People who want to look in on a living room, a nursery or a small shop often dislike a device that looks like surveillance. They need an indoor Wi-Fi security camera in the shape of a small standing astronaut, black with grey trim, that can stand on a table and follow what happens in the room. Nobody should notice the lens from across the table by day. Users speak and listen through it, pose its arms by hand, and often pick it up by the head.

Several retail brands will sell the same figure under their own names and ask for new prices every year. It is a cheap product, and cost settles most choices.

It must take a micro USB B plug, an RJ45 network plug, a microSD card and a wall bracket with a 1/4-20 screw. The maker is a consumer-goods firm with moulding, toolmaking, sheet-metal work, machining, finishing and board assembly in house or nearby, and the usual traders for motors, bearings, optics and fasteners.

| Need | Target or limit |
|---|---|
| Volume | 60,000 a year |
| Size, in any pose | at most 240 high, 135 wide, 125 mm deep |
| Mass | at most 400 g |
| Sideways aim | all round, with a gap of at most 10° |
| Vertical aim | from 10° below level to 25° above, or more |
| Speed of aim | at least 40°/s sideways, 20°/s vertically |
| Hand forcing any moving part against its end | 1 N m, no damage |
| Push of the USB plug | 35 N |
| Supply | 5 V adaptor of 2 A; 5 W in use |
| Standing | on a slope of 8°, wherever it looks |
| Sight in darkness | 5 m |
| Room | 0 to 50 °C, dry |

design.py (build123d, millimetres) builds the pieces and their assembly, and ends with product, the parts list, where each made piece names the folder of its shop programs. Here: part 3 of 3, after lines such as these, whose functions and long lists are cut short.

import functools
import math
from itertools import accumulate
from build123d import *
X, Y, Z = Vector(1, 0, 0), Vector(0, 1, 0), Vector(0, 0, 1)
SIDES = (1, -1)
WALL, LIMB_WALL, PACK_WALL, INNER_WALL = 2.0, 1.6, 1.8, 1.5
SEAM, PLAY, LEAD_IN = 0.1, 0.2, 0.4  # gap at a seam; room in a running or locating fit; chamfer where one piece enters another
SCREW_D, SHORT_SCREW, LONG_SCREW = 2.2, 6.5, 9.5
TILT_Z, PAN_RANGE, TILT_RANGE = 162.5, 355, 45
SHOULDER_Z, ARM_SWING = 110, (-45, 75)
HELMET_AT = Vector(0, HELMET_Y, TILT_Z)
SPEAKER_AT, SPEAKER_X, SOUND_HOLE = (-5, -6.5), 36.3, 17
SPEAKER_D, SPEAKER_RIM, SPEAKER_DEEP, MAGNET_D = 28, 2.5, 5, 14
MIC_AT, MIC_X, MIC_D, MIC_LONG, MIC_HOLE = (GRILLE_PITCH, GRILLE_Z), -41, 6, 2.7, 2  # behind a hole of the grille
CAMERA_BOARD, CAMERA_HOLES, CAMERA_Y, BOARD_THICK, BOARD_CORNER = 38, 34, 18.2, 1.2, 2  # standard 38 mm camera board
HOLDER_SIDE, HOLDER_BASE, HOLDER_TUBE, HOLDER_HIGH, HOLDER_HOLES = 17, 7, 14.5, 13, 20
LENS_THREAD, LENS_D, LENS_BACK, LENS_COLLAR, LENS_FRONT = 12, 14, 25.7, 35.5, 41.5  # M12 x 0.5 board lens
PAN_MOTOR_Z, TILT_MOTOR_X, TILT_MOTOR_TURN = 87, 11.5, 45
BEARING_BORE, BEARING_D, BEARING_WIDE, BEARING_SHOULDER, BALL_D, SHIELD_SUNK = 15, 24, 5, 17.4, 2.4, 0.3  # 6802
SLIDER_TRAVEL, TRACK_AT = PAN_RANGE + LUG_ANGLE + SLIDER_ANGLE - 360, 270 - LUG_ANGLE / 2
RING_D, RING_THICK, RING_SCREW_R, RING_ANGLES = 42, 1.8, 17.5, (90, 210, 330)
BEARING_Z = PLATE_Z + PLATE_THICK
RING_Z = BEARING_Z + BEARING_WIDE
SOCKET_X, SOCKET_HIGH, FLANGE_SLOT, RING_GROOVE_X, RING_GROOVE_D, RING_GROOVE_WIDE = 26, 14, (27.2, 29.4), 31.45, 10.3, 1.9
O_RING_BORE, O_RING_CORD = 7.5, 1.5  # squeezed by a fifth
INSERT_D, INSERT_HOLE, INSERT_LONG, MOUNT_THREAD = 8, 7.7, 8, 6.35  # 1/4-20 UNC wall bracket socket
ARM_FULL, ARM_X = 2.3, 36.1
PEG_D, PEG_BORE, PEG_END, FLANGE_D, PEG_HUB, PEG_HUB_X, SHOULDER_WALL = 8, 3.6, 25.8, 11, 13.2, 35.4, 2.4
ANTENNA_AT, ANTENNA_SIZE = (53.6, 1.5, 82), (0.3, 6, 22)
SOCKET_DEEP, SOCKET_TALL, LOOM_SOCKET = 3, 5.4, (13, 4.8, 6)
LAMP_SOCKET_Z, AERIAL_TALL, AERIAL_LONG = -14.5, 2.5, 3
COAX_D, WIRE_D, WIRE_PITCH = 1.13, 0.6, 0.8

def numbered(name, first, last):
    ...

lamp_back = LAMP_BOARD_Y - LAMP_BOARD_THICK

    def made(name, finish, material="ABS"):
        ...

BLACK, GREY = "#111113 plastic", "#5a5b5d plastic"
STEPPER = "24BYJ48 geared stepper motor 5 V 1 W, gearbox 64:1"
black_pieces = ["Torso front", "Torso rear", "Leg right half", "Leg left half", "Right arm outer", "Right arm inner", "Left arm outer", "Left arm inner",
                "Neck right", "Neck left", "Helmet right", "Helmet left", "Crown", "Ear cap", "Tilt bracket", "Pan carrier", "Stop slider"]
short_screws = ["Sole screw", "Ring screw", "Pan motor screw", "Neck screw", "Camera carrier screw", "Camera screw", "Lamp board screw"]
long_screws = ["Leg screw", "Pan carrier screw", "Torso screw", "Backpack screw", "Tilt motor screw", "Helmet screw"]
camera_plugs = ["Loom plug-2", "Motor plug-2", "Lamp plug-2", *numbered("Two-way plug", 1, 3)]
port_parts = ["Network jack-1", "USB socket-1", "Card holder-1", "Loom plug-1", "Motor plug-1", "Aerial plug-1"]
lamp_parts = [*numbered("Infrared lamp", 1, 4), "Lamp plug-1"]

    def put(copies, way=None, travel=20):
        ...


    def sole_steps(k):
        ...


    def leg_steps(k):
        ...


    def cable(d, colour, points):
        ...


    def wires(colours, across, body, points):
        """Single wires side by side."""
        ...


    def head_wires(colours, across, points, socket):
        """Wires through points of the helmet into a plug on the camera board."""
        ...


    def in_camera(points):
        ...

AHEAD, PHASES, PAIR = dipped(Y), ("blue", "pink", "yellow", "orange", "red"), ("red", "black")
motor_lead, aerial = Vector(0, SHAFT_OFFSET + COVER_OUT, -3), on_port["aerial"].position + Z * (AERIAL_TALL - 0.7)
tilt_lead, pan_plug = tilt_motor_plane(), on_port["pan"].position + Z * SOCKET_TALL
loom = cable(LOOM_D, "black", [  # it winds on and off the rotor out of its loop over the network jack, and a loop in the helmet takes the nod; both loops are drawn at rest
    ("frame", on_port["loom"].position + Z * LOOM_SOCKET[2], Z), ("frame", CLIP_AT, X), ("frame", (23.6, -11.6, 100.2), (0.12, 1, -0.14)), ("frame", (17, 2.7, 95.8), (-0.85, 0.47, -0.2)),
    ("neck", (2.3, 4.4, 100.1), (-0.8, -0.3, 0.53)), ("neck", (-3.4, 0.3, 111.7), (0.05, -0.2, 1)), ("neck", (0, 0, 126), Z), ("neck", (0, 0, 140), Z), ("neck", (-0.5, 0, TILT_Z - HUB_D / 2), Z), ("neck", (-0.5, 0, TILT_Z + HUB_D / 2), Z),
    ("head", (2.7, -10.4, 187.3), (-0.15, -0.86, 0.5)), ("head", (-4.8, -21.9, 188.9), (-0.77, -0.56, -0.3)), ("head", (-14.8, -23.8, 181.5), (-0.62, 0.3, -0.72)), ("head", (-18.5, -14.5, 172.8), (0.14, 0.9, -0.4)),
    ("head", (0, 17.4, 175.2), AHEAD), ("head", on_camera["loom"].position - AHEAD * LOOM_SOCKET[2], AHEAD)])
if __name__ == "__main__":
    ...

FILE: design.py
    coax = cable(COAX_D, "grey", [  # a bow in the torso takes the arm's swing as twist
        ("frame", aerial + Y * AERIAL_LONG, Y), ("frame", (-21, -8, 87.4), (-0.3, 1, 0.2)), ("frame", (-23, 0, 95), Z), ("frame", (-22, 0, SHOULDER_Z - 4), Z),
        ("frame", (-PEG_END - PLAY, 0, SHOULDER_Z), -X), ("left arm", (-ARM_X - WALL, 0, SHOULDER_Z), -X), ("left arm", (-47, -3.2, 101.5), (-0.5, 0, -1)),
        ("left arm", (-ANTENNA_AT[0] + ANTENNA_SIZE[0] + COAX_D / 2, ANTENNA_AT[1], ANTENNA_AT[2] + 6), -Z)])

    product = {
        "name": "Astronaut pan-tilt Wi-Fi camera",
        "yearly": 60000,
        "pieces": {
            **dict(made(name, BLACK) for name in black_pieces),
            **dict(made(name, GREY) for name in ("Backpack", "Sole", "Thigh plate")),
            **dict([made("Camera carrier", BLACK, "PC-ABS")]),  # its bosses hold the two warm boards
            **dict([made("Visor", "#77777c plastic", "PC")]),
            **dict([made("Retaining ring", "white plastic", "acetal (POM)"), made("Lens seal", "black foam", "foam"), made("Foot pad", "black rubber", "rubber"), made("Ballast", "zinc steel", "galvanised steel DX51D")]),
            **dict(made(name, "green", "FR4") for name in ("Port board", "Camera board", "Lamp board")),
            **{name: {"bought": f"TAPPING {SCREW_D}x{SHORT_SCREW}"} for name in short_screws},
            **{name: {"bought": f"TAPPING {SCREW_D}x{LONG_SCREW}", **({"finish": "blackened steel"} if name in ("Torso screw", "Backpack screw") else {})} for name in long_screws},
            "Stepper": {"bought": STEPPER, "material": "steel DC01", "finish": "zinc steel", "grams": 27},
            "Stepper shaft": {"bought": STEPPER, "material": "brass C360", "finish": "brass", "grams": 2},
            "Bearing inner ring": {"bought": "BEARING 6802"},
            "Bearing outer ring": {"bought": "BEARING 6802"},
            "Snap ring": {"bought": "snap ring WR 15 for shafts", "material": "spring steel", "finish": "blackened steel", "grams": 0.8, "flexible": True},
            "Shoulder ring": {"bought": f"ORING {O_RING_BORE}x{O_RING_CORD}"},
            "Bracket nut": {"bought": "blind knurled brass insert 1/4-20 UNC, 8 x 8", "material": "brass C360", "finish": "#141414 paint", "grams": 1.5,
                            "threads": [{"male": False, "d": MOUNT_THREAD, "pitch": 1.27, "from": [0, 0, 0], "to": [0, 0, INSERT_LONG - 1]}]},
            "Lens": {"bought": "M12 board lens 3.6 mm F2.0", "material": "glass", "finish": "black plastic", "grams": 4,
                     "threads": [{"male": True, "d": LENS_THREAD, "pitch": 0.5, "from": [0, 0, 0], "to": [0, 0, LENS_COLLAR - LENS_BACK]}]},
            "Lens holder": {"bought": "M12 lens holder with infrared-cut filter switch 3.3 V 0.3 W", "material": "PC", "finish": "black plastic", "grams": 3.5,
                            "threads": [{"male": False, "d": LENS_THREAD, "pitch": 0.5, "from": [0, 0, HOLDER_BASE - 1], "to": [0, 0, HOLDER_HIGH]}]},
            "Infrared lamp": {"bought": "infrared array LED 850 nm with lens, 1.6 V 0.3 W", "material": "PC", "finish": "clear", "grams": 0.4},
            "Speaker": {"bought": "speaker 28 mm, 8 ohm 1.5 W", "material": "steel DC01", "finish": "zinc steel", "grams": 6},
            "Microphone": {"bought": "electret microphone -45 dB in rubber boot, 6 mm", "material": "aluminium 5052-H32", "finish": "black rubber", "grams": 0.3},
            "Antenna": {"bought": "2.4 GHz flexible printed antenna, self-adhesive", "material": "PET", "finish": "copper", "grams": 0.3},
            "Network jack": {"bought": "RJ45 jack with magnetics, latch up", "material": "PBT-GF30", "finish": "#1c1c1e plastic", "grams": 5},
            "USB socket": {"bought": "micro USB B socket 5 V 2 A", "material": "stainless steel 304", "finish": "blackened steel", "grams": 0.3},
            "Card holder": {"bought": "microSD card holder", "material": "stainless steel 304", "finish": "blackened steel", "grams": 0.5},
            "Aerial plug": {"bought": "U.FL coaxial socket with plug", "material": "brass C260", "finish": "brass", "grams": 0.05},
            "Loom plug": {"bought": "JST SHD 20-way socket with keyed plug", "material": "PA6", "finish": "black plastic", "grams": 0.5},
            **{name: {"bought": f"JST SH {ways}-way socket with keyed plug", "material": "PA6", "finish": "white plastic", "grams": 0.2}
               for name, ways in (("Motor plug", 5), ("Lamp plug", 4), ("Two-way plug", 2))},
        },
        "bodies": {
            "frame": ["Torso front-1"],
            "neck": ["Neck right-1", "Neck left-1", *numbered("Neck screw", 1, 2), "Bearing inner ring-1", "Snap ring-1", *numbered("Stepper shaft", 1, 2)],
            "slider": ["Stop slider-1"],
            "head": ["Helmet right-1", "Helmet left-1", "Crown-1", "Visor-1", *numbered("Ear cap", 1, 2), "Tilt bracket-1", "Stepper-2", "Camera carrier-1", "Camera board-1",
                     "Lens holder-1", "Lens-1", "Lens seal-1", "Lamp board-1", *lamp_parts, *camera_plugs, "Speaker-1", "Microphone-1", *numbered("Tilt motor screw", 1, 2),
                     *numbered("Helmet screw", 1, 2), "Camera carrier screw-1", *numbered("Camera screw", 1, 6), *numbered("Lamp board screw", 1, 2)],
            "right arm": ["Right arm inner-1", "Right arm outer-1"],
            "left arm": ["Left arm inner-1", "Left arm outer-1", "Antenna-1"],
        },
        "joins": [
            *[[f"Leg left half-{k}", f"Leg right half-{k}", "glue"] for k in (1, 2)],
            *[[f"Thigh plate-{k}", f"Leg right half-{k}", "glue"] for k in (1, 2)],
            *[[f"Foot pad-{k}", f"Sole-{(k + 1) // 2}", "glue"] for k in range(1, 5)],
            *[[f"{side} arm outer-1", f"{side} arm inner-1", "glue"] for side in ("Right", "Left")],
            *[[f"Ballast-{k}", f"Sole-{k}", "glue"] for k in (1, 2)],
            ["Antenna-1", "Left arm outer-1", "glue"], ["Backpack-1", "Torso rear-1", "snap"],
            ["Lens-1", "Lens holder-1", "glue"],  # a drop on the thread, after focusing
            ["Bracket nut-1", "Backpack-1", "press"],  # pressed in hot, so that the plastic flows into its knurl
            ["Ear cap-1", "Helmet right-1", "press"], ["Ear cap-2", "Helmet left-1", "press"],
            ["Speaker-1", "Helmet right-1", "glue"], ["Microphone-1", "Helmet left-1", "glue"], ["Lens seal-1", "Camera carrier-1", "glue"],
            ["Bearing outer ring-1", "Pan carrier-1", "press"],
            *[[copy, "Camera board-1", "solder"] for copy in camera_plugs],
            *[[copy, "Port board-1", "solder"] for copy in port_parts],
            *[[copy, "Lamp board-1", "solder"] for copy in lamp_parts],
        ],
        "joints": [
            {"name": "pan", "type": "hinge", "on": "frame", "moves": "neck", "at": [0, 0, BEARING_Z + BEARING_WIDE / 2], "axis": [0, 0, 1], "range": [-PAN_RANGE / 2, PAN_RANGE / 2]},
            {"name": "tilt", "type": "hinge", "on": "neck", "moves": "head", "at": [0, 0, TILT_Z], "axis": [1, 0, 0], "range": [0, TILT_RANGE]},
            {"name": "slider", "type": "hinge", "on": "frame", "moves": "slider", "at": [0, 0, RING_Z + RING_THICK], "axis": [0, 0, 1], "range": [-SLIDER_TRAVEL / 2, SLIDER_TRAVEL / 2]},
            *[{"name": f"{name} shoulder", "type": "hinge", "on": "frame", "moves": f"{name} arm", "at": [side * RING_GROOVE_X, 0, SHOULDER_Z], "axis": [1, 0, 0], "range": list(ARM_SWING),
               "holds_by": [f"Shoulder ring-{k}", f"{name.capitalize()} arm inner-1"]} for k, side, name in ((1, 1, "right"), (2, -1, "left"))],
        ],
        "followers": [{"joint": "slider", "between": ["Stop slider-1", "Neck right-1"], "pushed": True}],
        "stops": [
            *[{"joint": joint, "at": side * travel / 2, "between": ["Stop slider-1", "Retaining ring-1"]} for joint, travel in (("pan", PAN_RANGE), ("slider", SLIDER_TRAVEL)) for side in SIDES],
            *[{"joint": "tilt", "at": at, "between": ["Helmet right-1", "Neck right-1"]} for at in (0, TILT_RANGE)],
            *[{"joint": f"{name} shoulder", "at": at, "between": [f"{name.capitalize()} arm inner-1", half]} for name in ("right", "left") for at, half in zip(ARM_SWING, ("Torso rear-1", "Torso front-1"))],
        ],
        "drives": [  # the motor's ratings at 5 V; behind the Darlington's drop it gives about four fifths of them
            {"joint": "pan", "by": ["Stepper-1", "Stepper shaft-1"], "rated": 0.03, "peak": 0.04, "speed": 45},
            {"joint": "tilt", "by": ["Stepper-2", "Stepper shaft-2"], "rated": 0.03, "peak": 0.04, "speed": 25},
        ],
        "tools": [{"on": "Lens-1", "at": list(HELMET_AT + AHEAD * LENS_FRONT), "payload_kg": 0}],

        # Rails: 5 V 2 A from the USB socket, through a 2 A resettable fuse, past a surge diode and through the loom, for motors (0.2 A each), lamp driver (0.25 A) and amplifier (0.3 A);
        #   3.3 V 1 A and 1.1 V 1 A from step-down converters on the camera board, for processor, flash and filter; 1.8 V 0.3 A for memory and the sensor's core;
        #   2.8 V 0.3 A for the sensor's pixels and logic lines and, filtered, for the microphone; 3.3 V 0.8 A from a linear regulator on the port board, for card and radio.
        # Pan motor: channels 1-4 of the ULN2803, through the loom, the port board and five wires. Tilt motor: channels 5-8, five wires. Both sockets have the motor's own pin order.
        # Lamps: a step-down converter that holds 0.27 A, and light sensor: processor's converter, four wires.
        # Filter coil: DRV8837, speaker: PAM8301, microphone: processor's audio input; two wires each.
        # Antenna: coaxial lead from the radio through the left shoulder. No brakes, encoders or stop button: each axis homes on its stop, and unplugging stops all.
        "cables": [
            loom, coax,
            *wires(PHASES, X, "frame", [(motor_lead + Z * PAN_MOTOR_Z, Y), ((-2, 28, 88.5), Z), ((-7, 22, 93), (-0.3, -1, 0)), ((-9.5, 8, 93), -Y), ((-11, -12, 91), (-0.2, -1, 0)),
                                        (pan_plug + (0, 4, 4), -Y), (pan_plug, -Z)]),
            *head_wires(PHASES, X, [(tilt_lead.from_local_coords(motor_lead), tilt_lead.y_dir), ((14.5, -30.5, 17), (0, -0.5, -1)), ((14.5, -31, -8), (0, 0.4, -1)),
                                    ((13, -14, -17.5), Y), ((10.2, 0, -16.4), (-0.2, 1, 0))], "tilt"),
            *head_wires(("red", "black", "white", "green"), X, in_camera([((0, lamp_back - SOCKET_TALL, LAMP_SOCKET_Z), -Y), ((0, 20.6, -18), -Z), ((0, 17.6, -21), -Y), ((0, 12, -21), -Y),
                                                                          ((0, 9.3, -18.3), Z)]), "lamps"),
            *head_wires(PAIR, X, in_camera([((-4, CAMERA_Y + 4.8, 14), Z), ((-6.5, 19, 21.6), (-0.4, -1, 0)), ((-10.6, 11.6, 21.6), -Y), ((-10.6, 8.6, 18.6), -Z)]), "filter"),
            *head_wires(PAIR, X + Z, [((SPEAKER_X - SPEAKER_RIM - 0.2, SPEAKER_AT[0] + 6, SPEAKER_AT[1] - 8), -X), ((26, 5, -17), -X), ((19, 7, -6), (-0.3, 0.1, 1)), ((15.6, 9, 4), (0, 0.7, 0.7))], "speaker"),
            # The microphone's lead is over 90 long, folded beside the camera board: it is plugged in while the left half lies open beside the right
            *head_wires(PAIR, Y + Z, [((MIC_X + MIC_LONG, *MIC_AT), X), ((-32, 4, -12), (0.1, 0.3, -1)), ((-27, 7.4, -21), (1, 0.2, 0)), ((-22.5, 8.4, -13), Z), ((-26, 9.4, 12), (-0.1, 0, 1)),
                                          ((-22, 11, 22), X), ((-16.6, 9, 13), (0.1, -0.2, -1))], "microphone"),
        ],
        "order": [
            {"group": "neck", "steps": [put("Neck right-1"), put("Neck left-1", -X), put(numbered("Neck screw", 1, 2), -X)]},
            {"group": "port board", "steps": [put("Port board-1"), put([part for part in port_parts if part != "Card holder-1"], Z), put("Card holder-1", -Z)]},
            {"group": "camera board", "steps": [put("Camera board-1"), put(camera_plugs, -AHEAD), put("Lens holder-1", AHEAD), put(numbered("Camera screw", 5, 6), -AHEAD), put("Lens-1", AHEAD)]},
            {"group": "lamp board", "steps": [put("Lamp board-1"), put(numbered("Infrared lamp", 1, 4), AHEAD), put("Lamp plug-1", -AHEAD)]},
            {"group": "camera", "steps": [put("Camera carrier-1"), put("@lamp board", -AHEAD, 40), put(numbered("Lamp board screw", 1, 2), -AHEAD, 30), put("@camera board", -AHEAD, 40),
                                          put(numbered("Camera screw", 1, 4), -AHEAD), put("Lens seal-1", AHEAD)]},
            {"group": "right helmet", "steps": [put("Helmet right-1"), put("Speaker-1", -X, 50), put("@camera", -X, 50), put("Camera carrier screw-1", -X, 80), put(["Stepper-2", "Stepper shaft-2"], -X, 80),
                                                put("Tilt bracket-1", -X, 60), put(numbered("Tilt motor screw", 1, 2), -X, 60),
                                                {"put": ["Visor-1"], "path": [[-2.6, 3.6, 0], [0, 40, 0]]}, {"put": ["Crown-1"], "path": [[-5.2, 0, 3.4], [0, 0, 30]]}]},
            {"group": "left helmet", "steps": [put("Helmet left-1"), put("Microphone-1", X, 50)]},
            {"group": "head", "steps": [put("@right helmet"), put("@neck", -X, 70), put("@left helmet", -X, 50), put(numbered("Helmet screw", 1, 2), -X, 50), put("Ear cap-1", X), put("Ear cap-2", -X)]},
            {"group": "pan unit", "steps": [put("Pan carrier-1"), put(["Bearing outer ring-1", "Bearing inner ring-1"], Z), put("Retaining ring-1", Z), put(numbered("Ring screw", 1, 3), Z),
                                            put("Stop slider-1", Z), put("@head", Z, 40), put("Snap ring-1", -Z, 30),
                                            put(["Stepper-1", "Stepper shaft-1"], -Z, 30), put(numbered("Pan motor screw", 1, 2), -Z, 30)]},  # the neck centres the motor
            sole_steps(1), sole_steps(2), leg_steps(1), leg_steps(2),
            {"group": "right arm", "steps": [put("Right arm outer-1"), put("Right arm inner-1", -X), {"put": ["Shoulder ring-1"], "in_place": "opened"}]},  # stretched over the flange
            {"group": "left arm", "steps": [put("Left arm outer-1"), put("Antenna-1", X), put("Left arm inner-1", X), {"put": ["Shoulder ring-2"], "in_place": "opened"}]},
            {"group": "backpack", "steps": [put("Backpack-1"), put("Bracket nut-1", Y, 40)]},
            put("Torso front-1"), put("@leg 1", -Y, 70), put("@leg 2", -Y, 70), put(numbered("Leg screw", 1, 2), -Y, 40), put("@pan unit", -Y, 70),
            put(numbered("Pan carrier screw", 1, 2), -Y, 50), put("@right arm", -Y, 70), put("@left arm", -Y, 70), put("Torso rear-1", -Y, 70), put(numbered("Torso screw", 1, 4), -Y, 50),
            put("@port board", -Y, 40), put("@backpack", -Y, 40), put(numbered("Backpack screw", 1, 2), -Y, 40),
        ],
        "show": [
            {"move": {"pan": 170}, "seconds": 2},
            {"move": {"tilt": TILT_RANGE}, "seconds": 1},
            {"move": {"pan": 100, "tilt": 10, "right shoulder": 70, "left shoulder": 30}, "seconds": 1},
            {"move": {"pan": -120, "tilt": 25}, "seconds": 2},
            {"move": {"pan": 0, "tilt": 0, "right shoulder": 0, "left shoulder": 0}, "seconds": 1.5},
        ],
        "spec": {"size": [120, 93, 208], "grams": 345, "volts": 5, "watts": 5, "mates": [["Bracket nut-1", "1/4-20"]],
                 "loads": [*({"joint": joint, "newton_metres": 1} for joint in ("pan", "tilt", "right shoulder", "left shoulder")),  # a hand against the stops
                           {"on": "USB socket-1", "newtons": 35, "way": [0, 1, 0]}]},
    }
